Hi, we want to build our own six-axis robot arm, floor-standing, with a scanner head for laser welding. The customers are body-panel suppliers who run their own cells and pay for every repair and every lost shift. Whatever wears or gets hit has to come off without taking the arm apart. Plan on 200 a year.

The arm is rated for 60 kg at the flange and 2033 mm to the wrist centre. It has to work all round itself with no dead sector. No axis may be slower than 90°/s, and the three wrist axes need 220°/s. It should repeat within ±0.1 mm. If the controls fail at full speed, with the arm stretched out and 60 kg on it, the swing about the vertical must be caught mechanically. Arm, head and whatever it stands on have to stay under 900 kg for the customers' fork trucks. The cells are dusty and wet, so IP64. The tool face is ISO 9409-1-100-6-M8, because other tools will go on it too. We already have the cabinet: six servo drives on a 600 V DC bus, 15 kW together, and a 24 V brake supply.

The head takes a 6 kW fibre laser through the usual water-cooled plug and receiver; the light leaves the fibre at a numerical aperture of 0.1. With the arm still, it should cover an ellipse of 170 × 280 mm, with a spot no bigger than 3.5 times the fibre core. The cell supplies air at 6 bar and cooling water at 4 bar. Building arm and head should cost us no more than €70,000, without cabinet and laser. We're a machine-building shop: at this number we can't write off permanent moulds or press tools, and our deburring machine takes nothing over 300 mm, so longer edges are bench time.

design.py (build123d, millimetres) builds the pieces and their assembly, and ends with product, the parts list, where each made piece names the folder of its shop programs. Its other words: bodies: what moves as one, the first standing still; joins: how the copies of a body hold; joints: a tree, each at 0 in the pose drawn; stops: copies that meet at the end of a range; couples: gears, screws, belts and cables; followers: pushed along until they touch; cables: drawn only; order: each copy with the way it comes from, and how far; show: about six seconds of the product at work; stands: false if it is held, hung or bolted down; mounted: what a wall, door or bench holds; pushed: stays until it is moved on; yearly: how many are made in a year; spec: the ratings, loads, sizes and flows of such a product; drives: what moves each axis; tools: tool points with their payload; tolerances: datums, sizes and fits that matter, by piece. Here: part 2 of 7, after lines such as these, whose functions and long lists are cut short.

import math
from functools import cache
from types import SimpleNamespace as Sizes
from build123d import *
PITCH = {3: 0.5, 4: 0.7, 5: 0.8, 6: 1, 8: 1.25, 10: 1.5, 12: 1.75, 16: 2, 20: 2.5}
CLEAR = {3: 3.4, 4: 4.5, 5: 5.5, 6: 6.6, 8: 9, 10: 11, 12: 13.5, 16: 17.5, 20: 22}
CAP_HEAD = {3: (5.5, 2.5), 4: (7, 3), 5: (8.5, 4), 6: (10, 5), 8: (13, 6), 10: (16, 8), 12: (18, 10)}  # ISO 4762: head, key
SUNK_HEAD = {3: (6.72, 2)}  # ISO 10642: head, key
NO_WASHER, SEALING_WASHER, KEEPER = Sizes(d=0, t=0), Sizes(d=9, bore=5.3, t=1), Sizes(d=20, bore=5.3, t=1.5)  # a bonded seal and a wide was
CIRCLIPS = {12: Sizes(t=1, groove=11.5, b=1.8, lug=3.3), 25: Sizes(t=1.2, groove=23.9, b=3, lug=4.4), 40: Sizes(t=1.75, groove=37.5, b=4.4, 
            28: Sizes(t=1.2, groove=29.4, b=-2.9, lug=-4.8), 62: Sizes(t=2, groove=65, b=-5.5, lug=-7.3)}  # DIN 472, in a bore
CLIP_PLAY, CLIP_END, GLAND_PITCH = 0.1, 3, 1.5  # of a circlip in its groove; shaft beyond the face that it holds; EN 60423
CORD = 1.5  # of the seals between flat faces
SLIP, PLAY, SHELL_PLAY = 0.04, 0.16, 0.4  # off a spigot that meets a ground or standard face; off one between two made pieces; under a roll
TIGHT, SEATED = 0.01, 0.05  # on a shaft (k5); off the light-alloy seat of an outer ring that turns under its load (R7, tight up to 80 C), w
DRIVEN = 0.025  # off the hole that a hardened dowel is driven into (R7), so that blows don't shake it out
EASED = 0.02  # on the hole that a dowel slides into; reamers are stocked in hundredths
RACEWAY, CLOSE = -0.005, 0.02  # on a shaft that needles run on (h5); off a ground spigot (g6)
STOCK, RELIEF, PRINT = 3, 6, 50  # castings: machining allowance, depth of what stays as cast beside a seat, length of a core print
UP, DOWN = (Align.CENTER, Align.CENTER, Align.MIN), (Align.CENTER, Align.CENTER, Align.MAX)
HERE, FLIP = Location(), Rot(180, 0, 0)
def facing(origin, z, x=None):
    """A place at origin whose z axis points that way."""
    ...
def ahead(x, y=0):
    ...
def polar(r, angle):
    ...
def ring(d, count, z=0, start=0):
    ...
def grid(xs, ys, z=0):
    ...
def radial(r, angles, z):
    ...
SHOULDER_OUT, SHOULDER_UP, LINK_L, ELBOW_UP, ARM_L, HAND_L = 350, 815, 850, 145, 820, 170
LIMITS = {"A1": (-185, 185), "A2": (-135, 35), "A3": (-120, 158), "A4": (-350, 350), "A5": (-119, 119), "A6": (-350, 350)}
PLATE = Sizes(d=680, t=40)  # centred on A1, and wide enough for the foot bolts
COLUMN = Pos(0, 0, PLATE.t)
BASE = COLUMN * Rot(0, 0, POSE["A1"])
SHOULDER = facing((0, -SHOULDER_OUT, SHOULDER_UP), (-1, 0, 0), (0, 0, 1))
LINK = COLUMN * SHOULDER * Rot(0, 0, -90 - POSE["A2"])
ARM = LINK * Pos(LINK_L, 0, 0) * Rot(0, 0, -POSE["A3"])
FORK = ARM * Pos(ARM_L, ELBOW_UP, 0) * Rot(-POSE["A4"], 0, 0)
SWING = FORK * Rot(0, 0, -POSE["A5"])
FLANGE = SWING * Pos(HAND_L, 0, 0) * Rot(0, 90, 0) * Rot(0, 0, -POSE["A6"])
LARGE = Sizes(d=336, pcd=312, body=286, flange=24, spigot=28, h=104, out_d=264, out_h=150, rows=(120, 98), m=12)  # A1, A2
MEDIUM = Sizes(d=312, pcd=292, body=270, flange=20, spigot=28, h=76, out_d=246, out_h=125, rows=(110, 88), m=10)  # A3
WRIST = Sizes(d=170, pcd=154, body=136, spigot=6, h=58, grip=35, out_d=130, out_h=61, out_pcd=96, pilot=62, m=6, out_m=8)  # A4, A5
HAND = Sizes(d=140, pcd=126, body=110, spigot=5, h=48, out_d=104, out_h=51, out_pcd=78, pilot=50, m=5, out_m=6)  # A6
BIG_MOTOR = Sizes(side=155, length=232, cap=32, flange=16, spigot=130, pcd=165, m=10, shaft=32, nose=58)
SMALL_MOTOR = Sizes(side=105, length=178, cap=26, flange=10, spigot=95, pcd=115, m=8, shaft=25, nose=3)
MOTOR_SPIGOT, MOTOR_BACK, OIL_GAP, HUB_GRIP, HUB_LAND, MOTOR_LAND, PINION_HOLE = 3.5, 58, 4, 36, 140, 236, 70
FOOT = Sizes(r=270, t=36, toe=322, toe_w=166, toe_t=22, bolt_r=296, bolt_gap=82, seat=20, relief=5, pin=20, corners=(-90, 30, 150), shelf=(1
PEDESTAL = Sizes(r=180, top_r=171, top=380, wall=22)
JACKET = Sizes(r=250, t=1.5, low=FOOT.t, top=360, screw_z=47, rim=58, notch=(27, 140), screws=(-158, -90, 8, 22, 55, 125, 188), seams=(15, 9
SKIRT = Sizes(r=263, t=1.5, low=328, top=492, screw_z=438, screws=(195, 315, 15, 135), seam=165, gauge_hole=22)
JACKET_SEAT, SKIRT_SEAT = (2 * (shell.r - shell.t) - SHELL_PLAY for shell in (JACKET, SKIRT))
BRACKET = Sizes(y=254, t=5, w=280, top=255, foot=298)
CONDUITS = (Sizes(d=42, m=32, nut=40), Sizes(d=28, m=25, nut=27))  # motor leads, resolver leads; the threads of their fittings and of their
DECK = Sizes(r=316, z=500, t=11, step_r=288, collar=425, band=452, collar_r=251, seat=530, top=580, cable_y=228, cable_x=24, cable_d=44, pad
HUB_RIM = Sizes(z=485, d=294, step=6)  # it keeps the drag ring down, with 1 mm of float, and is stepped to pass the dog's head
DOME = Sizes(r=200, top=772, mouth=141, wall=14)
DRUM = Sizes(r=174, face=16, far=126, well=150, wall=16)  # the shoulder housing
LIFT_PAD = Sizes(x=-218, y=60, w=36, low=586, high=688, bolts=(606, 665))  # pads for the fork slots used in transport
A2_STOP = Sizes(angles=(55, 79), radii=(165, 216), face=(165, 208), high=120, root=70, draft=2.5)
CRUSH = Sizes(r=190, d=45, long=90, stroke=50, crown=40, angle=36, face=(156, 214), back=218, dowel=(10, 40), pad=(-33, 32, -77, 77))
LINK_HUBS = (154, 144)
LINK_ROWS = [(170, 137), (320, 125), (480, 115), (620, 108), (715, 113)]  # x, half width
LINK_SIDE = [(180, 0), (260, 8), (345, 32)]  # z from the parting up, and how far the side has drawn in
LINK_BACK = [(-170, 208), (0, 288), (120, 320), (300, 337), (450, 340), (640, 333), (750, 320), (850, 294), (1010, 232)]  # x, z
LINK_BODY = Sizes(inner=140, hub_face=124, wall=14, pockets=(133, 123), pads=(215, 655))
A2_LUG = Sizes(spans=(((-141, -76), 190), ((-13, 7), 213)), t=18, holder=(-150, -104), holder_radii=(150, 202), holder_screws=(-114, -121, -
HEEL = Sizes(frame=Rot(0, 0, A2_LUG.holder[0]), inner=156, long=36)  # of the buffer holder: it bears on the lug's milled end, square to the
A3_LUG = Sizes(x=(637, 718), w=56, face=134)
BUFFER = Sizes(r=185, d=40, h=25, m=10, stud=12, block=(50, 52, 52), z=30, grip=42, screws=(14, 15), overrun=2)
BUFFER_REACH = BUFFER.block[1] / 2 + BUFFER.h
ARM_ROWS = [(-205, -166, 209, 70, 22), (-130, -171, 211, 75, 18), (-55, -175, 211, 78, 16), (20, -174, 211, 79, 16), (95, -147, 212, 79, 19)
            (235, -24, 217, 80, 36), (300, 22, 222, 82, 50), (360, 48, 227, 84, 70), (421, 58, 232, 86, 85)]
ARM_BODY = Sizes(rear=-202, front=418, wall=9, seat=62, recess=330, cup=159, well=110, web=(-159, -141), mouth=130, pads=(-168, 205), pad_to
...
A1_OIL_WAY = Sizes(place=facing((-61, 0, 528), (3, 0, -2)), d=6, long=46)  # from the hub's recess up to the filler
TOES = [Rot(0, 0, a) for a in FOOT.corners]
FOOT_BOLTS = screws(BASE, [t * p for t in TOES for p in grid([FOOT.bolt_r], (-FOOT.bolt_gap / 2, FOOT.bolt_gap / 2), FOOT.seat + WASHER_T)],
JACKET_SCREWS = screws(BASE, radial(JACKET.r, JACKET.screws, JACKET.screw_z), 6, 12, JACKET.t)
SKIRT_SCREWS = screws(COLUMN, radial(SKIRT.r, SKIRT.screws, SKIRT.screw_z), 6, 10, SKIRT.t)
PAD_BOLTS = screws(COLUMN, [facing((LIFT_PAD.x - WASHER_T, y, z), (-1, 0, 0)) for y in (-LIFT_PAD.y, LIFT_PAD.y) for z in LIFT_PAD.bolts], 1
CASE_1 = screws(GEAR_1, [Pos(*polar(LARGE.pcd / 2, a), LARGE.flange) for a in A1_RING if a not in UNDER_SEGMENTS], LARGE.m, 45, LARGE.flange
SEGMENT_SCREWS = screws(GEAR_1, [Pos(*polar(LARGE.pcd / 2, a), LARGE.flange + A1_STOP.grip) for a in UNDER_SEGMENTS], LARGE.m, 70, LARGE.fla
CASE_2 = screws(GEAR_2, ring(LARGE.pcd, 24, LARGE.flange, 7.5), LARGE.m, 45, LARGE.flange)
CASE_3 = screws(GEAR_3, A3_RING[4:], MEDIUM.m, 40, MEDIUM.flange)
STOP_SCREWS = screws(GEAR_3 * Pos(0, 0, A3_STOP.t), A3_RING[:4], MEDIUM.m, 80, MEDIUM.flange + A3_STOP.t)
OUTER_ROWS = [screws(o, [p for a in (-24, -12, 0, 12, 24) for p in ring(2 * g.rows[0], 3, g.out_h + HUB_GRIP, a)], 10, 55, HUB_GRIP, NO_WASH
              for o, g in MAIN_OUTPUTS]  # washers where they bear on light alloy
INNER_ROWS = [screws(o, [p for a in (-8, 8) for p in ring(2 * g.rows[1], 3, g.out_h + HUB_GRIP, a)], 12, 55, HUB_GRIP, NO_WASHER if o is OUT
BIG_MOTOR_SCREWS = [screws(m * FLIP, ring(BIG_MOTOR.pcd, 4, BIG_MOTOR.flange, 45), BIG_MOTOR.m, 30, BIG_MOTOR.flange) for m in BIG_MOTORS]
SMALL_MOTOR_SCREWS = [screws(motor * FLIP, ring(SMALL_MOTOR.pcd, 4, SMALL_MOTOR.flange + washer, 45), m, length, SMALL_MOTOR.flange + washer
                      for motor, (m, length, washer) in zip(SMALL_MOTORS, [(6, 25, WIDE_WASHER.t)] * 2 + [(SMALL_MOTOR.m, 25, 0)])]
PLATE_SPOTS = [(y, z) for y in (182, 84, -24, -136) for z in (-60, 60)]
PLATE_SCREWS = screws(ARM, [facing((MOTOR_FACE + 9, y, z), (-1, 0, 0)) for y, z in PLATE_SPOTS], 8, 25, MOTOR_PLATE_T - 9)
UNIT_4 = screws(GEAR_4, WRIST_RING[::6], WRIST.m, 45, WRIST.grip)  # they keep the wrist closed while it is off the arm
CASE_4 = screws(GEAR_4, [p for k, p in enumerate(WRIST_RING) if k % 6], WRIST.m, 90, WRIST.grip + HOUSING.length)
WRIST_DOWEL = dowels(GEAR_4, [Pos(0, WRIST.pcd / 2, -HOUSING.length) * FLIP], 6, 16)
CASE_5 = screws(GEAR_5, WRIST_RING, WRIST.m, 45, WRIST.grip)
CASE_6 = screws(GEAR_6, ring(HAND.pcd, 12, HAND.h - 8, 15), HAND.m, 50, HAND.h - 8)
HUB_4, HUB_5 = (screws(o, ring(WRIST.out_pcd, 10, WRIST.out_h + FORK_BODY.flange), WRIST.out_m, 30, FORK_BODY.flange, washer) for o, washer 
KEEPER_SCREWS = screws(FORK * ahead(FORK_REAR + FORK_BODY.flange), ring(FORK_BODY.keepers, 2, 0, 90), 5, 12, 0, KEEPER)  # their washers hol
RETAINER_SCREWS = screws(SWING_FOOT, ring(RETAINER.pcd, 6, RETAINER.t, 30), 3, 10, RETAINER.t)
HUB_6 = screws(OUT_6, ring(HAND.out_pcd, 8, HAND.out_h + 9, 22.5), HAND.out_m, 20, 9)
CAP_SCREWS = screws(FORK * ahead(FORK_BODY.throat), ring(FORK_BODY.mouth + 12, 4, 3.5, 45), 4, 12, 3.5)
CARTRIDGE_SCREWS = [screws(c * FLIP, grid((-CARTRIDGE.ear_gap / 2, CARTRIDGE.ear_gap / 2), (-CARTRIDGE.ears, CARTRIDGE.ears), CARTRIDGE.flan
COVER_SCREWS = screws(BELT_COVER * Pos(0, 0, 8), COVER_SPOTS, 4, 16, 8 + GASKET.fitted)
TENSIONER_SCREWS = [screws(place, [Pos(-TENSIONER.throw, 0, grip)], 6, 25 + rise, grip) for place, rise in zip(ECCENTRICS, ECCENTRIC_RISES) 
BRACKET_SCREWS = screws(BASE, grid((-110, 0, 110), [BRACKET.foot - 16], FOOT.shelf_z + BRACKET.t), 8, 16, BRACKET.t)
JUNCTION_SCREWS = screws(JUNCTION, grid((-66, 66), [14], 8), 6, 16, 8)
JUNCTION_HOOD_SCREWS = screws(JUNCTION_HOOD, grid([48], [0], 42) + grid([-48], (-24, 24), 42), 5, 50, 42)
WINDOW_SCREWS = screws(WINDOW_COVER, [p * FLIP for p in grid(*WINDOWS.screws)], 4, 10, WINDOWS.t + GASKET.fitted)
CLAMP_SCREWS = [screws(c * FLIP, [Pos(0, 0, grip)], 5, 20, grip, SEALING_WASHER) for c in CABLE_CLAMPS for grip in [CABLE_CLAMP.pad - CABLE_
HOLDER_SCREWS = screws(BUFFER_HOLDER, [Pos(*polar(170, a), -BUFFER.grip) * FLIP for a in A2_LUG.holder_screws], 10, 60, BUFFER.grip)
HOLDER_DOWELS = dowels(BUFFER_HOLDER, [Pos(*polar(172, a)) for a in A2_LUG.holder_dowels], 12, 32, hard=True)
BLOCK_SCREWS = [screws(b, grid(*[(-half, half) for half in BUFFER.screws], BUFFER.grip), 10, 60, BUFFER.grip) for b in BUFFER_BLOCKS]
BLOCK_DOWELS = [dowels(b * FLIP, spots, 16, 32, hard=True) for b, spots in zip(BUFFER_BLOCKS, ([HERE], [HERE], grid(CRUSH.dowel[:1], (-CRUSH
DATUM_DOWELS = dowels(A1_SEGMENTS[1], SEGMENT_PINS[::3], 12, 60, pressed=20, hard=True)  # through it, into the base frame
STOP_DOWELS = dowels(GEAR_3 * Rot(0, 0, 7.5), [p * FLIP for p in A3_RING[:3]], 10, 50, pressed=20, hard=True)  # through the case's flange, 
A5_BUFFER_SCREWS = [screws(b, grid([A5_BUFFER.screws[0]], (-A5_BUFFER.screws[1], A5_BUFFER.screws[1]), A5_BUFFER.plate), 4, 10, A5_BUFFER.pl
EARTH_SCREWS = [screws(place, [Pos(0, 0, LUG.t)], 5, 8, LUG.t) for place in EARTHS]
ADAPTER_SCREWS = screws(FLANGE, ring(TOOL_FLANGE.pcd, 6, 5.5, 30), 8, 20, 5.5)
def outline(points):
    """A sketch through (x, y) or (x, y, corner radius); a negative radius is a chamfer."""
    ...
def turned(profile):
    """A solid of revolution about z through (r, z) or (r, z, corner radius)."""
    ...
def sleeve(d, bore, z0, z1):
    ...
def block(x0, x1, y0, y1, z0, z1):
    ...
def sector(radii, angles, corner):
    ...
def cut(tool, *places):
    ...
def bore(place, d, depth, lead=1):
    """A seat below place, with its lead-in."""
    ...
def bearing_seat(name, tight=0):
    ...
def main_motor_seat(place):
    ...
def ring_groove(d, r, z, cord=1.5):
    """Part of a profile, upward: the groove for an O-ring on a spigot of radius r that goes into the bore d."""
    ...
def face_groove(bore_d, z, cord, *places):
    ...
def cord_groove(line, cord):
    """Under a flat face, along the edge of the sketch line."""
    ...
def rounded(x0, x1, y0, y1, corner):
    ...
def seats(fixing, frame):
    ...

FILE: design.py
def tap_drill(m, pitch):
    return round(m - pitch, 1)


def counterbore_d(m, washer=NO_WASHER):
    return max(CAP_HEAD[m][0] + (1 if m < 8 else 2), washer.d + 0.5)


def clearance_holes(fixing, frame, sunk=0):
    cut(sleeve(CLEAR[fixing.m], 0, -fixing.grip - 1, 1), *seats(fixing, frame))
    if sunk:
        cut(sleeve(counterbore_d(fixing.m, fixing.washer), 0, 0, sunk), *seats(fixing, frame))


def blind_thread(m, depth, proud=0.5):
    core, floor = tap_drill(m, PITCH[m]) / 2, -depth - 2 * PITCH[m]
    return turned([(0, proud), (m / 2, proud), (m / 2, -depth), (core, -depth), (core, floor), (0, floor - 0.36 * core)])


def blind_hole(d, depth):
    return turned([(0, 1), (d / 2, 1), (d / 2, -depth), (0, -depth - 0.3 * d)])


def tapped_holes(fixing, frame, through=0):
    tool = sleeve(fixing.m, 0, -through, 0.5) if through else blind_thread(fixing.m, fixing.depth)
    cut(tool, *[p * Pos(0, 0, -fixing.grip) for p in seats(fixing, frame)])


def dowel_mouths(pins, frame, pressed):
    """Where the pins enter the piece that they are pressed into, or else the one that they locate, and how deep."""
    return [p * (HERE if pressed else FLIP) for p in seats(pins, frame)], pins.pressed if pressed else pins.length - pins.pressed


def dowel_bore(pins, pressed):
    return pins.d - DRIVEN * pins.hard if pressed else pins.d + EASED


def dowel_holes(pins, frame, pressed=False, through=0, jig=False):
    (mouths, depth), r, drilled = dowel_mouths(pins, frame, pressed), dowel_bore(pins, pressed) / 2, pins.d / 2 - 0.1
    reamed, point = (depth + 1.9, 0.6) if jig else (depth + 1, 0.36)
    blind = [(0, 0), (r, 0), (r, -reamed), (drilled, -reamed), (drilled, -depth - 2), (0, -depth - 2 - point * drilled)]
    cut(sleeve(2 * r, 0, -through, 0) if through else turned(blind), *mouths)


def oil_ports(frame, *plugs, drilled=OIL_PORT.drilled):
    p, core = OIL_PORT, tap_drill(OIL_PORT.m, OIL_PORT.pitch) / 2
    port = turned([(0, 4), (p.seat / 2, 4), (p.seat / 2, 0), (p.m / 2, 0), (p.m / 2, -p.tapped), (core, -p.tapped), (core, -drilled), (0, -drilled - 0.36 * core)])
    cut(port, *[frame.inverse() * plug for plug in plugs])


def gauge_lug(angle, r, z, height):
    with BuildPart() as lug:
        with BuildSketch(Plane(Rot(0, 0, angle) * Pos(r - 20, 0, z))):
            SlotCenterToCenter(40, GAUGE_LUG.w)
        extrude(amount=height, taper=2)
    return lug.part


def notch_cutter():
    with BuildPart() as vee:
        with BuildSketch(Plane.XZ):
            Polygon((0, -NOTCH.deep), (NOTCH.deep, 0), (-NOTCH.deep, 0), align=None)
        extrude(amount=NOTCH.run / 2, both=True)
        with Locations(*grid([0], (-NOTCH.run / 2, NOTCH.run / 2))):
            add(turned([(0, -NOTCH.deep), (NOTCH.deep, 0), (0, 0)]))
    return vee.part


def mastering_notch(frame, axis_number):
    cut(notch_cutter(), frame.inverse() * NOTCHES[axis_number - 1])


def stop_face(angle, offset, *radii):
    """Points of the face that a buffer meets squarely, when it stands offset from the radius at that angle."""
    return [tuple((Rot(0, 0, angle) * Pos(r, offset)).position)[:2] for r in radii]


def hub_recess(gear, seat):
    """Part of a core's profile: the seat of a reducer's output, relieved in the middle."""
    return [(gear.out_d / 2 - STOCK - 2, seat - STOCK, -2), (HUB_LAND / 2 + 2, seat - STOCK), (HUB_LAND / 2 - 2, seat + RELIEF)]


def motor_recess(floor, face, side):
    """Part of a core's profile: the way for the input gear, and the seat of the motor's spigot."""
    r = BIG_MOTOR.spigot / 2 - STOCK
    return [(PINION_HOLE / 2, floor), (PINION_HOLE / 2, face - side * RELIEF), (r - 1, face - side * RELIEF), (r, face + side * STOCK)]


def crowned(x, low, high, half, corner, wall=0):
    """A section across x with flat sides, a crowned top and bottom, and round corners."""
    low, high, half, corner = low + wall, high - wall, half - wall, max(corner - wall, 6)
    (rise, run), (mid_y, mid_z) = polar(corner, 12), polar(corner, 51)
    crown = (half - corner + run) * math.tan(math.radians(6))
    edges, ends = [], []
    for way, peak in ((1, high), (-1, low)):
        centre = peak - way * (crown + rise)
        left, right = ([(x, centre + way * y, side * (half - corner + z)) for y, z in ((0, corner), (mid_y, mid_z), (rise, run))] for side in (way, -way))
        edges += [Edge.make_three_point_arc(*left), Edge.make_three_point_arc(left[2], (x, peak, 0), right[2]), Edge.make_three_point_arc(*right[::-1])]
        ends += [left[0], right[0]]
    return Wire([*edges[:3], Edge.make_line(ends[1], ends[2]), *edges[3:], Edge.make_line(ends[3], ends[0])])


# ---- Base
ANCHORS, ANCHOR_HEAD = ring(460, 6), (34, 21)  # counterbored for M20 screws into the floor's anchors


def make_floor_plate():
    with BuildPart() as plate:
        Cylinder(PLATE.d / 2, PLATE.t, align=DOWN)
        chamfer(plate.edges().sort_by(Axis.Z)[-1], 2)
        tapped_holes(FOOT_BOLTS, BASE, through=PLATE.t)
        cut(sleeve(CLEAR[20], 0, -PLATE.t, 0), *ANCHORS)
        cut(sleeve(ANCHOR_HEAD[0], 0, -ANCHOR_HEAD[1], 0), *ANCHORS)
    return plate.part


def foot_plan(inset):
    points = []
    for a in FOOT.corners:
        toe = [(Rot(0, 0, a) * Pos(FOOT.toe - inset, y)).position for y in (inset / 2 - FOOT.toe_w / 2, FOOT.toe_w / 2 - inset / 2)]
        points += [(p.X, p.Y, 10) for p in toe]
        if a + 60 == 90:  # shelf for the connector boxes
            points += [(side * (FOOT.shelf[0] - inset / 2), FOOT.shelf[1] - inset, 20) for side in (1, -1)]
        else:
            points += [(*polar(FOOT.r + 6 - inset, a + 60), FOOT.r - inset)]
    return outline(points)


@cache
def base_skin():
    rim = JACKET.r - JACKET.t
    with BuildPart() as skin:
        loft([Pos(0, 0, z) * foot_plan(inset).face() for z, inset in ((-STOCK, 0), (FOOT.t + STOCK, 2))], ruled=True)
        add(turned([(0, -10), (360, -10), (360, FOOT.toe_t - 6), (JACKET.r + 6, FOOT.t + 2), (0, FOOT.t + 2)]), mode=Mode.INTERSECT)
        add(turned([(0, 10), (rim + STOCK + 1, 10), (rim + STOCK - 1, JACKET.rim), (rim - 11, JACKET.rim, -1.5), (rim - 13, FOOT.t + 2, -4), (PEDESTAL.r, FOOT.t + 2, 16),
                    (PEDESTAL.top_r, PEDESTAL.top + STOCK), (0, PEDESTAL.top + STOCK)]))
        sump = PEDESTAL.top - LARGE.spigot - OIL_GAP
        cut(turned([(0, sump), (LARGE.body / 2 - STOCK - 2, sump, -4), (LARGE.body / 2 - STOCK, PEDESTAL.top + 5), (0, PEDESTAL.top + 5)]))
    return skin.part


def base_room():
    roof = PEDESTAL.top - LARGE.spigot - OIL_GAP - 18
    return turned([(0, -PRINT), (PEDESTAL.r - PEDESTAL.wall - 5, -PRINT), (PEDESTAL.r - PEDESTAL.wall, -STOCK), (PEDESTAL.top_r - PEDESTAL.wall, roof, 25), (0, roof)])


BOLT_SEAT = Pos(FOOT.bolt_r, 0, FOOT.seat) * RectangleRounded(46, FOOT.bolt_gap + 50, 20)
TOE_RELIEF = Pos(FOOT.toe, 0) * RectangleRounded(90, 46, 12)
PIN_HOLES = [toe * Pos(FOOT.bolt_r + 6, 0, FOOT.t) for toe in TOES]  # for locating pins, which are drilled on into the plate on site


def make_base_frame():
    with BuildPart() as base:
        add(base_skin())
        cut(base_room())
        cut(sleeve(800, 0, -10, 0))
        cut(sleeve(800, 0, PEDESTAL.top, PEDESTAL.top + 10))
        cut(sleeve(800, JACKET_SEAT, FOOT.t, JACKET.rim + 5))
        bore(Pos(0, 0, PEDESTAL.top), LARGE.body, LARGE.spigot + 1)
        for toe in TOES:
            extrude(toe * BOLT_SEAT, amount=FOOT.t, mode=Mode.SUBTRACT)
            extrude(toe * TOE_RELIEF, amount=FOOT.relief, mode=Mode.SUBTRACT)
        cut(block(-200, 200, BRACKET.y - 2, 400, FOOT.shelf_z, FOOT.t + 2))
        tapped_holes(BRACKET_SCREWS, BASE)
        cut(sleeve(FOOT.pin, 0, -FOOT.t, 0), *PIN_HOLES)
        clearance_holes(FOOT_BOLTS, BASE)
        tapped_holes(CASE_1, BASE)
        tapped_holes(SEGMENT_SCREWS, BASE)
        dowel_holes(DATUM_DOWELS, BASE)
        tapped_holes(JACKET_SCREWS, BASE, through=16)
        oil_ports(BASE, OIL_PLUGS[0])
    return base.part


# ---- Column
def drum_plan(inset):
    """The shoulder housing seen along A2: a round that runs out into the deck and the dome."""
    r, floor = DRUM.r - inset, DECK.z + 6 - SHOULDER_UP + inset
    with BuildSketch() as plan:
        with BuildLine():
            ThreePointArc(polar(r, 42), polar(r, -45), polar(r, -137))
            Polyline(polar(r, -137), (floor, 78 + inset / 2), (floor, SHOULDER_OUT - inset), (-75 - inset / 2, SHOULDER_OUT - inset), polar(r, 42))
        make_face()
    return plan.face()


def a2_stop_plan():
    back, forward = (-90 - limit for limit in LIMITS["A2"])
    for_block = stop_face(A2_BLOCK_ANGLE + back + BUFFER.overrun, BUFFER_REACH - A2_STOP.draft, *A2_STOP.face)
    for_holder = stop_face(A2_LUG.holder[0] + forward - BUFFER.overrun, A2_STOP.draft - BUFFER.h, *[r + 6 for r in A2_STOP.face[::-1]])
    return outline([(*corner, 5) for corner in for_block + for_holder])


A1_PAD = COLUMN.inverse() * BUFFER_BLOCKS[2]
SMALL_HOLE, PAD_HOLE, DRUM_THREAD = (3, 5), (10, 8), (8, 10)  # diameter, depth
DRUM_HOLES = [SHOULDER * Rot(0, 0, -137) * facing((DRUM.r, y, 6), (1, 0, 0)) for y in (-26, -43)]
DRUM_TOP, PAD_TOP = SHOULDER * radial(DRUM.r - 3, [0], -100)[0], Pos(LIFT_PAD.x + 13, LIFT_PAD.y, LIFT_PAD.high)


@cache
def column_skin():
    collar, edge = SKIRT.r - SKIRT.t + STOCK, DECK.z + DECK.t
    with BuildPart() as drum:
        loft([Pos(0, 0, z) * drum_plan(inset) for z, inset in ((-DRUM.far, 4), (0, 0), (DRUM.face + STOCK, 0.6))], ruled=True)
        fillet(drum.faces().sort_by(Axis.Z)[0].edges(), 8)
        extrude(sector(A2_STOP.radii, A2_STOP.angles, 5), amount=-A2_STOP.root, taper=1.5)
        extrude(a2_stop_plan(), amount=A2_STOP.high + STOCK, taper=1.5)
    with BuildPart() as skin:
        add(turned([(0, DECK.collar - STOCK), (collar, DECK.collar - STOCK + 0.5), (collar, DECK.band - 5), (collar - STOCK - 1, DECK.band), (collar - STOCK - 1, DECK.z - 6, -2), (DECK.r, DECK.z, -2),
                    (DECK.r, edge, 4), (DECK.step_r, edge + 3, -2), (DECK.step_r - 4, edge + 12, 5), (DOME.r + 4, edge + 22, 30), (DOME.r - 8, DOME.top - 70, 70), (DOME.mouth + 4, DOME.top, 5), (0, DOME.top + 16)]))
        add(SHOULDER * drum.part)
        for y in (-LIFT_PAD.y, LIFT_PAD.y):
            with BuildSketch(Plane(facing((-130, y, (LIFT_PAD.low + LIFT_PAD.high) / 2), (-1, 0, 0)))):
                RectangleRounded(LIFT_PAD.w + 5, LIFT_PAD.high - LIFT_PAD.low + 5, 6)
            extrude(amount=-130 - LIFT_PAD.x + STOCK, taper=1.5)
        with BuildSketch(Plane.YZ.offset(-4)):  # gusset under the shoulder
            add(outline([(-150, edge), (-232, edge), (-226, edge + 30, 6), (-204, edge + 92, 6), (-150, edge + 92)]))
        extrude(amount=96, dir=(-1, 0, 0), taper=2)
        half, far, top = DECK.pad[0] / 2, DECK.pad[1], DECK.pad[2] + STOCK  # pad for the harness junction
        loft([Plane.YZ.offset(x) * outline([(170, edge), (far + d, edge), (far + d, top + d), (170, top + d)]).face() for x, d in ((-half, 0), (0, 2), (half, 0))], ruled=True)
    return skin.part


@cache
def column_rooms():
    """The cored room under the deck, and the one through dome and shoulder."""
    inside, cup = DOME.r - DOME.wall, DRUM.face - MOTOR_BACK - STOCK
    under = turned([(0, DECK.collar - PRINT - 10), (DECK.collar_r, DECK.collar - PRINT), (DECK.collar_r, DECK.z + 4, -1.5), (LARGE.out_d / 2 + 24, DECK.z + 22, -6), (LARGE.out_d / 2 + 18, HUB_RIM.z - STOCK),
                    (LARGE.out_d / 2 - STOCK, HUB_RIM.z - STOCK), *hub_recess(LARGE, DECK.seat), *motor_recess(DECK.seat + RELIEF, DECK.top, 1), (0, DECK.top + STOCK)])
    sump = DRUM.face - LARGE.spigot - OIL_GAP
    with BuildPart() as room:
        extrude(SHOULDER * Pos(0, 0, DRUM.wall - DRUM.far) * drum_plan(DRUM.wall + 2), amount=DRUM.far - DRUM.wall - 2, dir=(-1, 0, 0))
        cut(sleeve(2 * DRUM.r, 0, cup - 5, 20), SHOULDER)
        cut(block(-300, 300, -110, 100, 0, 1000))
        cut(turned([(0, 0), (400, 0), (400, DECK.seat + 4), (160, DECK.seat + 4), (160, DECK.top + 8), (0, DECK.top + 8)]))
        add(turned([(0, DECK.top + STOCK), (138, DECK.top + STOCK, -3), (144, DECK.seat + 9, -6), (inside + 2, DECK.seat + 9, -8), (inside - 8, DOME.top - 75, -16), (DOME.mouth, DOME.top - 14),
                    (DOME.mouth, DOME.top + 120), (0, DOME.top + 126)]))
        add(SHOULDER * turned([(0, PRINT), (LARGE.body / 2 - STOCK - 3, PRINT), (LARGE.body / 2 - STOCK, DRUM.face + STOCK), (LARGE.body / 2 - STOCK - 1, sump, -3), *motor_recess(sump, cup + STOCK, -1),
                               (MOTOR_LAND / 2 - 2, cup), (DRUM.well - 2, cup - 4), (DRUM.well, -DRUM.far), (DRUM.well - 4, -DRUM.far - PRINT), (0, -DRUM.far - PRINT)]))
    with BuildPart() as way:  # for the conduits
        with BuildSketch(Plane.XY.offset(DECK.z)):
            with Locations((0, DECK.cable_y)):
                SlotCenterToCenter(2 * DECK.cable_x, DECK.cable_d)
        extrude(amount=DECK.pad[2] + 10 - DECK.z)
    with BuildPart() as pad:  # for the A1 buffers
        extrude(A1_PAD * Pos(0, 0, STOCK) * rounded(*CRUSH.pad, 16), amount=-30, taper=-3)
    return under + way.part - pad.part, room.part


def make_column():
    with BuildPart() as column:
        add(column_skin())
        for room in column_rooms():
            cut(room)
        cut(sleeve(600, SKIRT_SEAT, DECK.collar - 5, DECK.band + 1))
        cut(sleeve(360, 0, HUB_RIM.z - 10, HUB_RIM.z))
        cut(sleeve(360, HUB_RIM.d, HUB_RIM.z, HUB_RIM.z + HUB_RIM.step))
        bore(Pos(0, 0, HUB_RIM.z) * FLIP, LARGE.out_d, DECK.seat - HUB_RIM.z)
        cut(sleeve(MOTOR_LAND, 0, DECK.top, DECK.top + 6))
        cut(sleeve(600, 0, DECK.collar - 10, DECK.collar))
        cut(sleeve(LARGE.d + 4, 0, DRUM.face, DRUM.face + 30), SHOULDER)
        bore(SHOULDER * Pos(0, 0, DRUM.face), LARGE.body, LARGE.spigot + 1)
        cut(sleeve(MOTOR_LAND, 0, DRUM.face - MOTOR_BACK - 6, DRUM.face - MOTOR_BACK), SHOULDER)
        for motor, fixing in zip(BIG_MOTORS[:2], BIG_MOTOR_SCREWS):
            main_motor_seat(COLUMN.inverse() * motor * FLIP)
            tapped_holes(fixing, COLUMN)
        cut(block(LIFT_PAD.x - 10, LIFT_PAD.x, -100, 100, LIFT_PAD.low - 5, LIFT_PAD.high + 5))
        cut(block(-DECK.pad[0] / 2 - 2, DECK.pad[0] / 2 + 2, DOME.r + 6, 300, DECK.pad[2], 600))
        tapped_holes(JUNCTION_SCREWS, COLUMN)
        tapped_holes(EARTH_SCREWS[1], COLUMN)
        cut(turned([(0, -25), (4, -25), (4, 0), (15, 0), (15, 15), (0, 15)]), COLUMN.inverse() * DECK_CLAMP)
        clearance_holes(OUTER_ROWS[0], COLUMN, sunk=20)
        clearance_holes(INNER_ROWS[0], COLUMN, sunk=20)
        tapped_holes(CASE_2, COLUMN)
        tapped_holes(PAD_BOLTS, COLUMN)
        tapped_holes(SKIRT_SCREWS, COLUMN, through=14)
        oil_ports(COLUMN, OIL_PLUGS[1], OIL_PLUGS[5])
        cut(sleeve(A1_OIL_WAY.d, 0, -A1_OIL_WAY.long, 0), A1_OIL_WAY.place)
        cut(block(*[1.1 * side for side in CRUSH.pad], 0, 10), A1_PAD)
        tapped_holes(BLOCK_SCREWS[2], COLUMN)
        dowel_holes(BLOCK_DOWELS[2], COLUMN, jig=True)
        extrude(SHOULDER * Pos(0, 0, A2_STOP.high) * a2_stop_plan(), amount=10, mode=Mode.SUBTRACT)
        mastering_notch(COLUMN, 2)
        cut(blind_hole(*SMALL_HOLE), *DRUM_HOLES)
        cut(blind_hole(*PAD_HOLE), PAD_TOP)
        cut(blind_thread(*DRUM_THREAD), DRUM_TOP)
        cut(sleeve(GAUGES.m, 0, -14, 0), seats(GAUGES, COLUMN)[0])
    return column.part


# ---- Link arm
def link_plan(z, inset, wall=0):
    lower, upper = (r - inset / 2 - wall for r in LINK_HUBS)
    with BuildSketch(Plane.XY.offset(z)) as plan:
        with BuildLine():
            ends = []
            for side in (1, -1):
                start, end = polar(lower, 82 * side), Vector(LINK_L, 0) + Vector(polar(upper, 106 * side))
                Spline(start, *[(x, side * (half - inset - wall)) for x, half in LINK_ROWS], end, tangents=(polar(1, -8 * side), polar(1, 16 * side)))
                ends += [start, end]
            ThreePointArc(ends[0], (-lower, 0), ends[2])
            ThreePointArc(ends[1], (LINK_L + upper, 0), ends[3])
        make_face()
    return plan.sketch.face()


def under_link_back(drop):
    with BuildPart() as part:
        with BuildSketch(Plane.XZ.offset(-200), Plane.XZ.offset(200)):
            with BuildLine():
                back = Spline(*[(x, z - drop) for x, z in LINK_BACK])
                Polyline(back @ 1, (LINK_BACK[-1][0], 0), (LINK_BACK[0][0], 0), back @ 0)
            make_face()
        loft(ruled=True)
    return part.part


LINK_SEATS = [(0, LARGE, LINK_BODY.hub_face, DRUM.face + LARGE.out_h), (LINK_L, MEDIUM, LINK_BODY.inner, ARM_BODY.seat + MEDIUM.out_h)]  # x, reducer, hub face, seat


@cache
def link_skin():
    parting, face = LINK_SIDE[0][0], LINK_BODY.hub_face - STOCK
    with BuildPart() as inner:
        loft([link_plan(LINK_BODY.inner + 2, 3), link_plan(parting, 0)], ruled=True)
        fillet(inner.faces().sort_by(Axis.Z)[0].edges(), 28)
    with BuildPart() as pads:
        with BuildSketch(Plane.XY.offset(320)):
            with Locations(*grid(LINK_BODY.pads, [0])):
                RectangleRounded(46, 72, 13)
        extrude(amount=25, taper=10)
        add(under_link_back(-5), mode=Mode.INTERSECT)
    with BuildPart() as skin:
        loft([link_plan(z, inset) for z, inset in LINK_SIDE])
        add(under_link_back(0), mode=Mode.INTERSECT)
        fillet(skin.faces().sort_by(Axis.Z)[-1].edges(), 9)
        add(inner.part)
        add(pads.part)
        for (x, gear, hub_face, seat), r in zip(LINK_SEATS, LINK_HUBS):
            add(Pos(x, 0) * turned([(0, hub_face - STOCK), (r - 5, hub_face - STOCK), (r - 3, parting - 2), (0, parting - 2)]))
        with BuildSketch(Plane.XY.offset(face)):  # lugs for the A2 buffers
            for span, r in A2_LUG.spans:
                add(sector((140, r), span, 12))
        extrude(amount=A2_LUG.t + STOCK)
        add(block(*A3_LUG.x, -A3_LUG.w / 2, A3_LUG.w / 2, A3_LUG.face - STOCK, LINK_BODY.inner + 8))
        for (hub, angle, r, seat), (_, _, hub_face, _) in zip(LINK_GAUGES, LINK_SEATS):
            add(hub * gauge_lug(angle, r, seat, hub_face - seat - STOCK))
    return skin.part


@cache
def link_rooms():
    """The cored room with its two openings, and the two recesses for the reducers."""
    wall = LINK_BODY.wall
    with BuildPart() as room:
        loft([link_plan(z, inset, wall) for z, inset in [(LINK_BODY.inner + wall, 4), *LINK_SIDE[1:]]])
        add(under_link_back(wall), mode=Mode.INTERSECT)
        add(block(70, LINK_L - 60, -200, 200, 0, 400), mode=Mode.INTERSECT)
        for (x, gear, hub_face, seat), r in zip(LINK_SEATS, LINK_BODY.pockets):
            cut(sleeve(gear.out_d + 30, 0, 0, seat + HUB_GRIP + STOCK), Pos(x, 0))
            add(Pos(x, 0) * turned([(0, seat + HUB_GRIP + STOCK), (r - 1, seat + HUB_GRIP + STOCK), (r + 1, 335), (0, 335)]))
            add(Pos(x, 0) * turned([(0, seat + 22), (60, seat + 22, 8), (68, seat + HUB_GRIP + 6), (0, seat + HUB_GRIP + 6)]))
    recesses = [Pos(x, 0) * turned([(0, face - 10), (g.out_d / 2 - STOCK, face - 10), *hub_recess(g, seat), (0, seat + RELIEF)]) for x, g, face, seat in LINK_SEATS]
    return room.part, *recesses


LINK_PAD_HOLES = grid(LINK_BODY.pads, (-15, 15), 342)  # M8, for the holders of a dress pack
LUG_WALLS = (A2_LUG.t + 1, 32, 24)  # under the buffer holder and the two buffer blocks
LUG_END = HEEL.frame * Pos(0, 0, LINK_BODY.hub_face) * rounded(HEEL.inner - 6.5, 200, 18, HEEL.long, 6.5)
LUG_HOLES = radial(A2_LUG.spans[0][1], (-88, -95), LINK_BODY.hub_face + A2_LUG.t / 2)


def make_link_arm():
    with BuildPart() as link:
        add(link_skin())
        for room in link_rooms():
            cut(room)
        cut(sleeve(440, 0, 90, LINK_BODY.hub_face))
        extrude(LUG_END, amount=LUG_WALLS[0], mode=Mode.SUBTRACT)
        cut(blind_hole(*SMALL_HOLE), *LUG_HOLES)
        cut(block(A3_LUG.x[0] - 5, A3_LUG.x[1] + 5, -A3_LUG.w, A3_LUG.w, 90, A3_LUG.face))
        cut(sleeve(2 * LINK_HUBS[1] + 4, 0, 90, LINK_BODY.inner), ELBOW)
        for (x, gear, hub_face, seat), r in zip(LINK_SEATS, LINK_BODY.pockets):
            bore(Pos(x, 0, hub_face) * FLIP, gear.out_d, seat - hub_face)
            cut(sleeve(2 * r - 4, 0, seat + HUB_GRIP, seat + HUB_GRIP + 10), Pos(x, 0))
        for fixing, wall in zip((HOLDER_SCREWS, *BLOCK_SCREWS), LUG_WALLS):
            tapped_holes(fixing, LINK, through=wall)
        for fixing in OUTER_ROWS[1:] + INNER_ROWS[1:]:
            clearance_holes(fixing, LINK)
        tapped_holes(EARTH_SCREWS[2], LINK)
        cut(blind_thread(8, HOLDER.stud + 2), *[LINK.inverse() * p for pair in CONDUIT_HOLDERS for p in pair])
        oil_ports(LINK, *OIL_PLUGS[3:5])
        for pins, wall in zip((HOLDER_DOWELS, *BLOCK_DOWELS), LUG_WALLS):
            dowel_holes(pins, LINK, through=wall)
        cut(sleeve(GAUGES.m, 0, -GAUGE.reach, 0), *seats(GAUGES, LINK)[1:3])
        cut(sleeve(8, 0, -35, 3), *LINK_PAD_HOLES)
    return link.part


# ---- Forearm
def window_plan(wider=0):
    (x0, x1), (side, end) = WINDOWS.x, WINDOWS.rim
    return rounded(x0 - side - wider, x1 + side + wider, WINDOWS.ys[0][0] - end - wider, WINDOWS.ys[1][1] + end + wider, 8)


WINDOW_WAYS = [rounded(*WINDOWS.x, *ys, 11) for ys in WINDOWS.ys]


@cache
def arm_skin():
    with BuildPart() as skin:
        add(Solid.make_loft([crowned(*row) for row in ARM_ROWS]))
        for x, half in zip(ARM_BODY.pads, (70, 79)):  # pads for the supplementary load
            with BuildSketch(Plane.ZX.offset(ARM_BODY.pad_top - 45)):
                with Locations((0, x)):
                    RectangleRounded(2 * half - 2, 56, 12)
            with BuildSketch(Plane.ZX.offset(ARM_BODY.pad_top + STOCK)):
                with Locations((0, x)):
                    RectangleRounded(2 * half - 6, 20, 8)
            loft()
        add(Pos(*polar(*SIGHT_MARK)) * turned([(0, 70), (10, 70), (9, 81, 2), (0, 81)]))
        extrude(Pos(0, 0, WINDOWS.seat + 7) * window_plan(1), amount=7 + STOCK, dir=(0, 0, -1), taper=3)
    return skin.part


WEB_HOLES = [facing((ARM_BODY.web[0], ELBOW_UP + 31, z), (1, 0, 0)) for z in (-36, 36)]
CLAMP_PAD = RectangleRounded(CABLE_CLAMP.long + 6, CABLE_CLAMP.w + 6, 5)


@cache
def arm_rooms():
    """The cored room from end to end, and the one along A3."""
    seat, back = ARM_BODY.seat, ARM_BODY.seat - MOTOR_BACK - STOCK
    sump = seat - MEDIUM.spigot - OIL_GAP
    with BuildPart() as room:
        add(Pos(-1, 0) * Solid.make_loft([crowned(*row, ARM_BODY.wall + 1) for row in ARM_ROWS]))
        cut(turned([(0, -100), (ARM_BODY.well + 10, -100), (ARM_BODY.well + 9, 22, -3), (ARM_BODY.cup, 22, -5), (ARM_BODY.cup, 50, -3), (ARM_BODY.cup + 16, 53), (ARM_BODY.cup + 18, 100), (0, 100)]))
        cut(block(*ARM_BODY.web, ELBOW_UP - 45, 250, -100, 100))
        cut(sleeve(WEB_SEAT.boss[0], 0, WEB_SEAT.face, WEB_SEAT.boss[1]), ahead(0, ELBOW_UP))
        for place in CABLE_CLAMPS:
            extrude(ARM.inverse() * place * CLAMP_PAD, amount=-20, mode=Mode.SUBTRACT)
        cut(block(ARM_BODY.pads[1] - 16, ARM_BODY.pads[1] + 16, ARM_BODY.pad_top - 30, 250, -100, 100))
        cut(block(ARM_HOOD.x - 58, ARM_HOOD.x + 58, 110, ARM_HOOD.y + 34, -100, -62))
        cut(block(ARM_BODY.front - 32, 500, 0, 300, -100, 100))
        cut(sleeve(24, 0, -34, 10), *[facing((ARM_BODY.rear, y, z), (-1, 0, 0)) for y, z in PLATE_SPOTS])
        add(ahead(ARM_BODY.front, ELBOW_UP) * sleeve(ARM_BODY.mouth - 2 * STOCK, 0, -40, 10))
        add(ahead(0, ELBOW_UP) * sleeve(SHAFT_4[0] + 14, 0, ARM_BODY.web[0] - 5, ARM_BODY.well))  # the A4 shaft comes in this way with its coupling
        with Locations(*WEB_HOLES):
            Cylinder(9, 50)
    across = turned([(0, 95), (ARM_BODY.recess / 2 - STOCK, 95), (ARM_BODY.recess / 2 - STOCK - 1, seat + STOCK, -2), (MEDIUM.body / 2 - STOCK, seat + STOCK), (MEDIUM.body / 2 - STOCK - 1, sump, -3),
                     *motor_recess(sump, back + STOCK, -1), (ARM_BODY.well - 1, back, -2.5), (ARM_BODY.well + 2, -95), (0, -95)])
    return room.part, across


ARM_PAD_HOLES = [facing((x, ARM_BODY.pad_top, z), (0, 1, 0)) for x in ARM_BODY.pads for z in (-50, 0, 50)]  # M8
ARM_SIDE_HOLES = [p * side * Pos(0, 0, 85) for p in grid([330], (98, 178)) for side in (HERE, FLIP)]  # M8, for the holder of a dress pack
ARM_SIDE_PLUGS = [ARM * p * Pos(0, 0, -down) for p, down in zip(ARM_SIDE_HOLES, (3, 3, 6, 6))]
HOOD_SEAT = ARM.inverse() * JUNCTION_HOOD * RectangleRounded(ARM_HOOD.long + 4, ARM_HOOD.wide + 4, 16)
WEB_FACE = ahead(WEB_SEAT.face, ELBOW_UP) * FLIP
WEB_BORE = (BEARINGS["6908"][1], WEB_SEAT.bearing + BEARINGS["6908"][2] - WEB_SEAT.face)
WEB_GROOVE = (WEB_SEAT.bearing - CIRCLIPS[62].t - CLIP_PLAY, WEB_SEAT.bearing)

def make_forearm():
    with BuildPart() as arm:
        add(arm_skin())
        for room in arm_rooms():
            cut(room)
        add(block(ARM_BODY.rear, ARM_BODY.front, -300, 300, -100, 100), mode=Mode.INTERSECT)
        for x in ARM_BODY.pads:
            cut(block(x - 30, x + 30, ARM_BODY.pad_top, 300, -100, 100))
        cut(blind_thread(8, 14), *ARM_PAD_HOLES)
        cut(sleeve(ARM_BODY.recess, 0, ARM_BODY.seat, 100))
        bore(Pos(0, 0, ARM_BODY.seat), MEDIUM.body, MEDIUM.spigot + 1)
        motor = ARM.inverse() * BIG_MOTORS[2] * FLIP
        cut(sleeve(2 * ARM_BODY.well - 8, 0, 0, 10), motor)
        main_motor_seat(motor)
        bore(ahead(ARM_BODY.front, ELBOW_UP), ARM_BODY.mouth, HOUSING.spigot + 1)
        cut(sleeve(WEB_SEAT.d, 0, 0, 2 * STOCK), WEB_FACE)
        bore(WEB_FACE, *WEB_BORE, 0.5)
        cut(sleeve(CIRCLIPS[62].groove, 0, *WEB_GROOVE), ahead(0, ELBOW_UP))
        for fixing in CLAMP_SCREWS:
            clearance_holes(fixing, ARM, sunk=5)
        dowel_holes(STOP_DOWELS, ARM)
        dowel_holes(WRIST_DOWEL, ARM)
        for spot, conduit in zip(ARM_BODY.inlets, CONDUITS):
            cut(sleeve(conduit.d + 14, 0, ARM_BODY.inlet_seat, 100), Pos(*spot))
            cut(sleeve(conduit.m, 0, 55, 100), Pos(*spot))
        extrude(HOOD_SEAT, amount=20, mode=Mode.SUBTRACT)
        cut(sleeve(ARM_HOOD.window, 0, -16, 1), ARM.inverse() * JUNCTION_HOOD)
        tapped_holes(JUNCTION_HOOD_SCREWS, ARM, through=12)
        oil_ports(ARM, OIL_PLUGS[2])
        cut(turned([(0, -14), (BELT_PORT_M / 2, -14), (BELT_PORT_M / 2, 0), (20, 0), (20, 6), (0, 6)]), ARM.inverse() * BELT_PORT)
        cut(sleeve(8, 0, -30, 0), *ARM_SIDE_HOLES)
        extrude(Pos(0, 0, WINDOWS.seat) * window_plan(2), amount=10, dir=(0, 0, -1), mode=Mode.SUBTRACT)
        for window in WINDOW_WAYS:
            extrude(Pos(0, 0, WINDOWS.seat) * window, amount=16, mode=Mode.SUBTRACT)
        for fixing in (CASE_3, STOP_SCREWS, BIG_MOTOR_SCREWS[2], PLATE_SCREWS, CASE_4, WINDOW_SCREWS):
            tapped_holes(fixing, ARM)
    return arm.part


def make_window_cover():
    with BuildPart() as cover:
        extrude(window_plan(), amount=WINDOWS.t)
        clearance_holes(WINDOW_SCREWS, WINDOW_COVER)
    return cover.part


def make_window_gasket():
    return gasket(window_plan(), WINDOW_WAYS, WINDOW_SCREWS, WINDOW_COVER)


MOTOR_SLOTS = [ahead(MOTOR_FACE, y) * SlotCenterToCenter(MOTOR_SLIDE, SMALL_MOTOR.spigot + PLAY) for y in MOTOR_HEIGHTS[:2]]
MOTOR_WAYS = (PULLEY_WAY, PULLEY_WAY, SHAFT_WAY)  # the A4 and A5 motors go in and come out with their pulleys
PLATE_CORD = -Face(crowned(ARM_BODY.rear, *ARM_ROWS[0][1:], wall=3))


def make_motor_plate():
    with BuildPart() as plate:
        extrude(Face(crowned(MOTOR_FACE, *ARM_ROWS[0][1:])), amount=MOTOR_PLATE_T, dir=(1, 0, 0))
        for slot in MOTOR_SLOTS:
            extrude(slot, amount=MOTOR_SPIGOT + 1, mode=Mode.SUBTRACT)
        bore(ahead(MOTOR_FACE, ELBOW_UP) * FLIP, SMALL_MOTOR.spigot, MOTOR_SPIGOT + 1, 0.5)
        tapped_holes(EARTH_SCREWS[3], ARM)
        for y, d, fixing in zip(MOTOR_HEIGHTS, MOTOR_WAYS, SMALL_MOTOR_SCREWS):
            cut(sleeve(d, 0, 0, MOTOR_PLATE_T), ahead(MOTOR_FACE, y))
            tapped_holes(fixing, ARM, through=MOTOR_PLATE_T)
        bore(ahead(ARM_BODY.rear, ELBOW_UP), *bearing_seat("6005"), 0.5)  # the A5 shaft floats between this seat and its coupling
        cord_groove(PLATE_CORD, CORD)
        clearance_holes(PLATE_SCREWS, ARM, sunk=10)
    return plate.part


# ---- Wrist
def cover_plan(radii):
    """A round at the A5 cross shaft and one at A5, joined by their tangents."""
    lean = 90 + math.degrees(math.asin((radii[1] - radii[0]) / -CROSS_5))
    with BuildSketch() as plan:
        with BuildLine():
            rear = ThreePointArc(*[Vector(CROSS_5, 0) + Vector(polar(radii[0], a)) for a in (lean, 180, -lean)])
            front = ThreePointArc(*[polar(radii[1], a) for a in (-lean, 0, lean)])
            Line(rear @ 1, front @ 0)
            Line(front @ 1, rear @ 0)
        make_face()
    return plan.sketch


def fork_gap(inset):
    low, high, throat = FORK_BODY.gap[0] + inset, FORK_BODY.gap[1] - inset, FORK_BODY.throat + inset
    return outline([(150, low), (150, high), (throat, high, FORK_BODY.arch - inset), (throat, low, 11)])


@cache
def fork_skin():
    with BuildPart() as skin:
        add(Rot(90, 0, 0) * Solid.make_loft([crowned(*row) for row in FORK_ROWS]))
        extrude(skin.faces().sort_by(Axis.X)[-1], amount=FORK_BODY.tip + 5 - FORK_ROWS[-1][0], dir=(1, 0, 0))
        with BuildSketch():
            with Locations((100, 0)):
                Rectangle(200, 300)
            Circle(FORK_BODY.tip, mode=Mode.SUBTRACT)
        extrude(amount=200, both=True, mode=Mode.SUBTRACT)
        with BuildSketch(Plane.XY.offset(FORK_BODY.bottom - STOCK)):
            add(cover_plan(COVER.radii))
        extrude(amount=64)
        add(facing((FORK_REAR + 12, 0, 68), (1, 0, 0)) * turned([(0, 0), (15, 0, 10), (15, 110), (0, 110)]))  # rib
        add(gauge_lug(*GAUGE_LUG.a5, FORK_BODY.gap[1] + 1, FORK_BODY.flange))
        add(ahead(FORK_REAR) * sleeve(WRIST.pilot + 2 * STOCK, 0, -4 - STOCK, 0))
    return skin.part


@cache
def fork_room():
    inner, neck = FORK_REAR + FORK_BODY.flange + STOCK, FORK_BODY.mouth / 2 - STOCK
    with BuildPart() as room:
        with BuildSketch(Plane.XZ):
            add(fork_gap(STOCK))
        extrude(amount=100, both=True)
        add(ahead(0) * turned([(0, FORK_REAR - 12), (17, FORK_REAR - 12), (17, inner), (FORK_BODY.room, inner, 5), (FORK_BODY.room, FORK_BODY.throat - 28, 5), (neck, FORK_BODY.throat - 18),
                               (neck, FORK_BODY.throat + 10), (0, FORK_BODY.throat + 10)]))
    return room.part


BELT_POCKET = Pos(CROSS_5 / 2, 0, FORK_BODY.bottom) * SlotCenterToCenter(-CROSS_5, 2 * COVER.pocket[1])
KEEPER_FACE = FORK_BODY.keepers + KEEPER.d + 1
FLUTE_Y, FLUTE_Z = polar(WRIST.pcd / 2, KEY_FLUTE.angle)
FLUTE_FLOOR = FLUTE_Y - KEY_FLUTE.w / 2
FLUTE = facing(((FORK_REAR + FORK_BODY.throat) / 2, FLUTE_FLOOR, FLUTE_Z), (0, 1, 0), (1, 0, 0)) * SlotCenterToCenter(FORK_BODY.throat - FORK_REAR + 4 * STOCK, KEY_FLUTE.w)


def make_wrist_fork():
    inner = FORK_REAR + FORK_BODY.flange
    with BuildPart() as fork:
        add(fork_skin())
        cut(fork_room())
        with BuildSketch(Plane.XZ):
            add(fork_gap(0))
        extrude(amount=100, both=True, mode=Mode.SUBTRACT)
        pilot = (WRIST.pilot - SLIP) / 2
        cut(turned([(0, -20), (100, -20), (100, 0), (pilot, 0), (pilot, -3.5), (pilot - 0.5, -4), (0, -4)]), ahead(FORK_REAR))
        cut(sleeve(SHAFT_WAY, 0, -10, 30), ahead(FORK_REAR))
        face_groove(RING_AT.fork, 0, CORD, ahead(FORK_REAR) * FLIP)
        extrude(FLUTE, amount=FORK_HALF, mode=Mode.SUBTRACT)
        cut(sleeve(KEEPER_FACE, 0, 0, 10), ahead(inner))
        bore(ahead(inner), *bearing_seat("6005"), 0.5)
        cut(sleeve(FORK_BODY.cap_d + 1, 0, 0, 12), ahead(FORK_BODY.throat))
        bore(ahead(FORK_BODY.throat), FORK_BODY.mouth, 24, 0.5)
        cut(sleeve(FORK_BODY.plug_seat, 0, FORK_BODY.top - FORK_BODY.plug_t, 140))
        bore(Pos(0, 0, FORK_BODY.top - FORK_BODY.plug_t), WRIST.pilot, FORK_BODY.flange, 0.5)
        cut(block(-320, 100, -100, 100, -120, FORK_BODY.bottom))
        extrude(BELT_POCKET, amount=FORK_BODY.floor - FORK_BODY.bottom, mode=Mode.SUBTRACT)
        for place, fixing in zip(CARTRIDGES, CARTRIDGE_SCREWS):
            bore(FORK.inverse() * place * FLIP, CARTRIDGE.d, 36, 0.5)
            tapped_holes(fixing, FORK)
        clearance_holes(HUB_4, FORK, sunk=10)
        clearance_holes(HUB_5, FORK)
        tapped_holes(CAP_SCREWS, FORK)
        tapped_holes(COVER_SCREWS, FORK)
        tapped_holes(KEEPER_SCREWS, FORK)
        for fixing in TENSIONER_SCREWS:
            tapped_holes(fixing, FORK, through=FORK_BODY.gap[0] - FORK_BODY.floor)
        oil_ports(FORK, *OIL_PLUGS[8:10])
        cut(turned([(0, -20), (GAUGES.m / 2, -20), (GAUGES.m / 2, 0), (GAUGE.seat / 2, 0), (GAUGE.seat / 2, 9), (0, 9)]), seats(GAUGES, FORK)[4])
        cut(block(-GAUGE_BAR.foot / 2 - 1.5, 20, -30, 30, 0, 10), FORK.inverse() * GAUGE_BARS[0])
        tapped_holes(BAR_SCREWS[0], FORK)
        dowel_holes(BAR_DOWELS[0], FORK)
    return fork.part


@cache
def swing_skin():
    rear = SWING_NOSE - SWING_BODY.nose
    with BuildPart() as skin:
        add(ahead(0) * turned([(0, 10), (50, 10), (58, rear - 10, 8), (HAND.d / 2 - 2, rear - STOCK + 1), (0, rear - STOCK + 1)]))
        cut(block(-100, 200, -100, 100, SWING_TOP, 100))
        add(turned([(0, SWING_BODY.bottom - STOCK), (SWING_BODY.foot_r, SWING_BODY.bottom - STOCK), (SWING_BODY.foot_r + 8, -25, 30), (SWING_BODY.r, SWING_TOP - 26, 14), (SWING_BODY.r, SWING_TOP + STOCK), (0, SWING_TOP + STOCK)]))
        add(ahead(0) * sleeve(HAND.d - 2, 0, rear - STOCK - 1, SWING_NOSE + STOCK))
        add(block(rear - STOCK - 1, SWING_NOSE + STOCK, -GAUGE_BAR.w / 2, GAUGE_BAR.w / 2, HAND.pcd / 2, BAR_6.seat + STOCK))  # for the gauge bar
    return skin.part


@cache
def swing_rooms():
    seat = SEALS.trunnion[1] / 2 - STOCK
    low, high, wall = SWING_BODY.bottom - PRINT, SWING_TOP + PRINT, MITRE.back + SWING_BODY.seat
    upright = turned([(0, low - 5), (seat, low), (seat, -45), (MITRE.back - 3, -39, 4), (MITRE.back - 3, high), (0, high + 5)])
    with BuildPart() as nose:
        add(ahead(0) * turned([(0, wall + 1), (42, wall + 1, 8), (46, SWING_NOSE + STOCK + 2), (0, SWING_NOSE + STOCK + 2)]))
        cut(block(0, 200, -100, 100, 12, 100))
        add(ahead(0) * turned([(0, wall), (23, wall, 3), (25, SWING_NOSE + PRINT), (0, SWING_NOSE + PRINT + 5)]))
    return upright, nose.part


OIL_WAYS = [ahead(MITRE.back + SWING_BODY.seat + 1, y) for y in (-30, 30)]  # between the swing body's two rooms


def make_swing_body():
    with BuildPart() as swing:
        add(swing_skin())
        for room in swing_rooms():
            cut(room)
        add(block(-100, SWING_NOSE, -100, 100, -100, BAR_6.seat), mode=Mode.INTERSECT)
        cut(block(-100, SWING_NOSE - SWING_BODY.nose, -100, 100, SWING_TOP, 100))
        cut(sleeve(2 * SWING_BODY.foot_r + 10, 0, -100, SWING_BODY.bottom))
        bore(Pos(0, 0, SWING_TOP), WRIST.body, WRIST.spigot + 0.5, 0.5)
        bore(Pos(0, 0, SWING_BODY.bottom) * FLIP, *bearing_seat("6812", SEATED), 0.5)
        bore(SWING.inverse() * TRUNNION_SEAL * FLIP, *SEALS.trunnion[1:], 0.5)
        bore(ahead(SWING_NOSE), HAND.body, HAND.spigot + 0.5, 0.5)
        bore(ahead(MITRE.back + SWING_BODY.seat), BEARINGS["6001"][1], SWING_BODY.seat, 0.5)
        cut(sleeve(SWING_BODY.way, 0, 30, 50), ahead(0))
        cut(sleeve(SWING_BODY.oil_way[0], 0, -SWING_BODY.oil_way[1], 1), *OIL_WAYS)
        oil_ports(SWING, *OIL_PLUGS[10:], drilled=OIL_PORT.deep)
        tapped_holes(CASE_5, SWING)
        tapped_holes(RETAINER_SCREWS, SWING)
        tapped_holes(CASE_6, SWING)
        tapped_holes(BAR_SCREWS[1], SWING)
        dowel_holes(BAR_DOWELS[1], SWING)
    return swing.part


def countersink(m):
    r = SUNK_HEAD[m][0] / 2
    return turned([(0, -r), (r, 0), (0, 0)])


def make_bearing_retainer():
    with BuildPart() as retainer:
        add(sleeve(RETAINER.d, RETAINER.bore, 0, RETAINER.t))
        clearance_holes(RETAINER_SCREWS, SWING_FOOT)
        cut(countersink(RETAINER_SCREWS.m), *seats(RETAINER_SCREWS, SWING_FOOT))
    return retainer.part


def wrist_housing_profile():
    spigot, seal, recess, length = (ARM_BODY.mouth - PLAY) / 2, HOUSING.seal[1] / 2, WRIST.body / 2, HOUSING.length
    return [(22, -HOUSING.spigot), (spigot - 1, -HOUSING.spigot), (spigot, 1 - HOUSING.spigot), (spigot, 0), (HOUSING.r - 1, 0), (HOUSING.r, 1), (HOUSING.r, length - 2), (HOUSING.r - 2, length),
            (recess + 1, length), (recess, length - 1), (recess, length - WRIST.spigot - 1), (HOUSING.room, length - WRIST.spigot - 1), (HOUSING.room, 8), (seal + 1, 8), (seal, 7), (seal, 0), (22, 0)]


def make_wrist_housing():
    with BuildPart() as housing:
        add(turned(wrist_housing_profile()))
        clearance_holes(CASE_4, WRIST_FACE)
        tapped_holes(UNIT_4, WRIST_FACE)
        dowel_holes(WRIST_DOWEL, WRIST_FACE, pressed=True, jig=True)
        oil_ports(WRIST_FACE, *OIL_PLUGS[6:8])
        mastering_notch(WRIST_FACE, 4)
    return housing.part


def throat_cap_profile():
    """Holds the bearing that locates the A6 shaft, behind a circlip."""
    f, (seat, width), clip = FORK_BODY, bearing_seat("6001"), CIRCLIPS[28]
    spigot, rim, end, slot = (f.mouth - PLAY) / 2, f.cap_d / 2, -f.cap_spigot, -clip.t - CLIP_PLAY
    return [(0, width + 5), (12, width + 5), (12, width), (seat / 2, width), (seat / 2, 0), (clip.groove / 2, 0), (clip.groove / 2, slot), (seat / 2, slot), (seat / 2, end + 0.5), (seat / 2 + 0.5, end),
            (spigot - 0.5, end), (spigot, end + 0.5), *ring_groove(f.mouth, spigot, RING_AT.cap), (spigot, 0), (rim, 0), (rim, f.cap_t - 5), (rim - 5, f.cap_t), (28, f.cap_t), (19, 17), (0, 17)]


def make_throat_cap():
    with BuildPart() as cap:
        add(turned(throat_cap_profile()))
        clearance_holes(CAP_SCREWS, FORK * ahead(FORK_BODY.throat), sunk=6)
        for fixing in A5_BUFFER_SCREWS:
            tapped_holes(fixing, FORK * ahead(FORK_BODY.throat))
    return cap.part


def centring_plug_profile(stock=0):
    """Centres the fork's arm on the A5 reducer, closes its oil room and carries the input shaft's upper bearing; the fork screws hold its flange."""
    f, r = FORK_BODY, (WRIST.pilot - CLOSE) / 2 + stock
    low, rim, seat, floor = PLUG_FOOT - f.top, f.plug_seat / 2 - 0.5, BEARINGS["6001"][1] / 2, PLUG_BEARING + THRUST_FLOAT - f.top
    return [(0, floor + 5), (12, floor + 5), (12, floor), (seat, floor), (seat, low + 0.5), (seat + 0.5, low),
            (r - 1 - stock, low), (r, low + 1 + stock), *ring_groove(WRIST.pilot, r, RING_AT.plug), (r, -f.plug_t), (rim, -f.plug_t), (rim, -0.5), (rim - 0.5, 0), (35, 0), (35, 3), (33, 5), (0, 5)]


def make_centring_plug():
    with BuildPart() as plug:
        add(turned(centring_plug_profile()))
        clearance_holes(HUB_5, FORK * Pos(0, 0, FORK_BODY.top))
    return plug.part


def tool_flange_profile():
    f, pilot = TOOL_FLANGE, (HAND.pilot - SLIP) / 2
    return [(0, -f.t - 4), (pilot - 0.5, -f.t - 4), (pilot, -f.t - 3.5), (pilot, -f.t), (f.d / 2 - 1, -f.t), (f.d / 2, 1 - f.t), (f.d / 2, -1), (f.d / 2 - 1, 0), (f.bore / 2 + 0.5, 0), (f.bore / 2, -0.5),
            (f.bore / 2, -f.bore_depth), (0, -f.bore_depth)]


def make_tool_flange():
    with BuildPart() as flange:
        add(turned(tool_flange_profile()))
        clearance_holes(HUB_6, FLANGE, sunk=8)
        tapped_holes(ADAPTER_SCREWS, FLANGE, through=TOOL_FLANGE.t)
        cut(sleeve(TOOL_FLANGE.pin, 0, -TOOL_FLANGE.t, 0), Pos(TOOL_FLANGE.pcd / 2, 0))
        mastering_notch(FLANGE, 6)
    return flange.part


def gauge_bar_plan(bar):
    return rounded(-GAUGE_BAR.foot / 2, bar.reach + GAUGE_BAR.end, -GAUGE_BAR.w / 2, GAUGE_BAR.w / 2, 3)
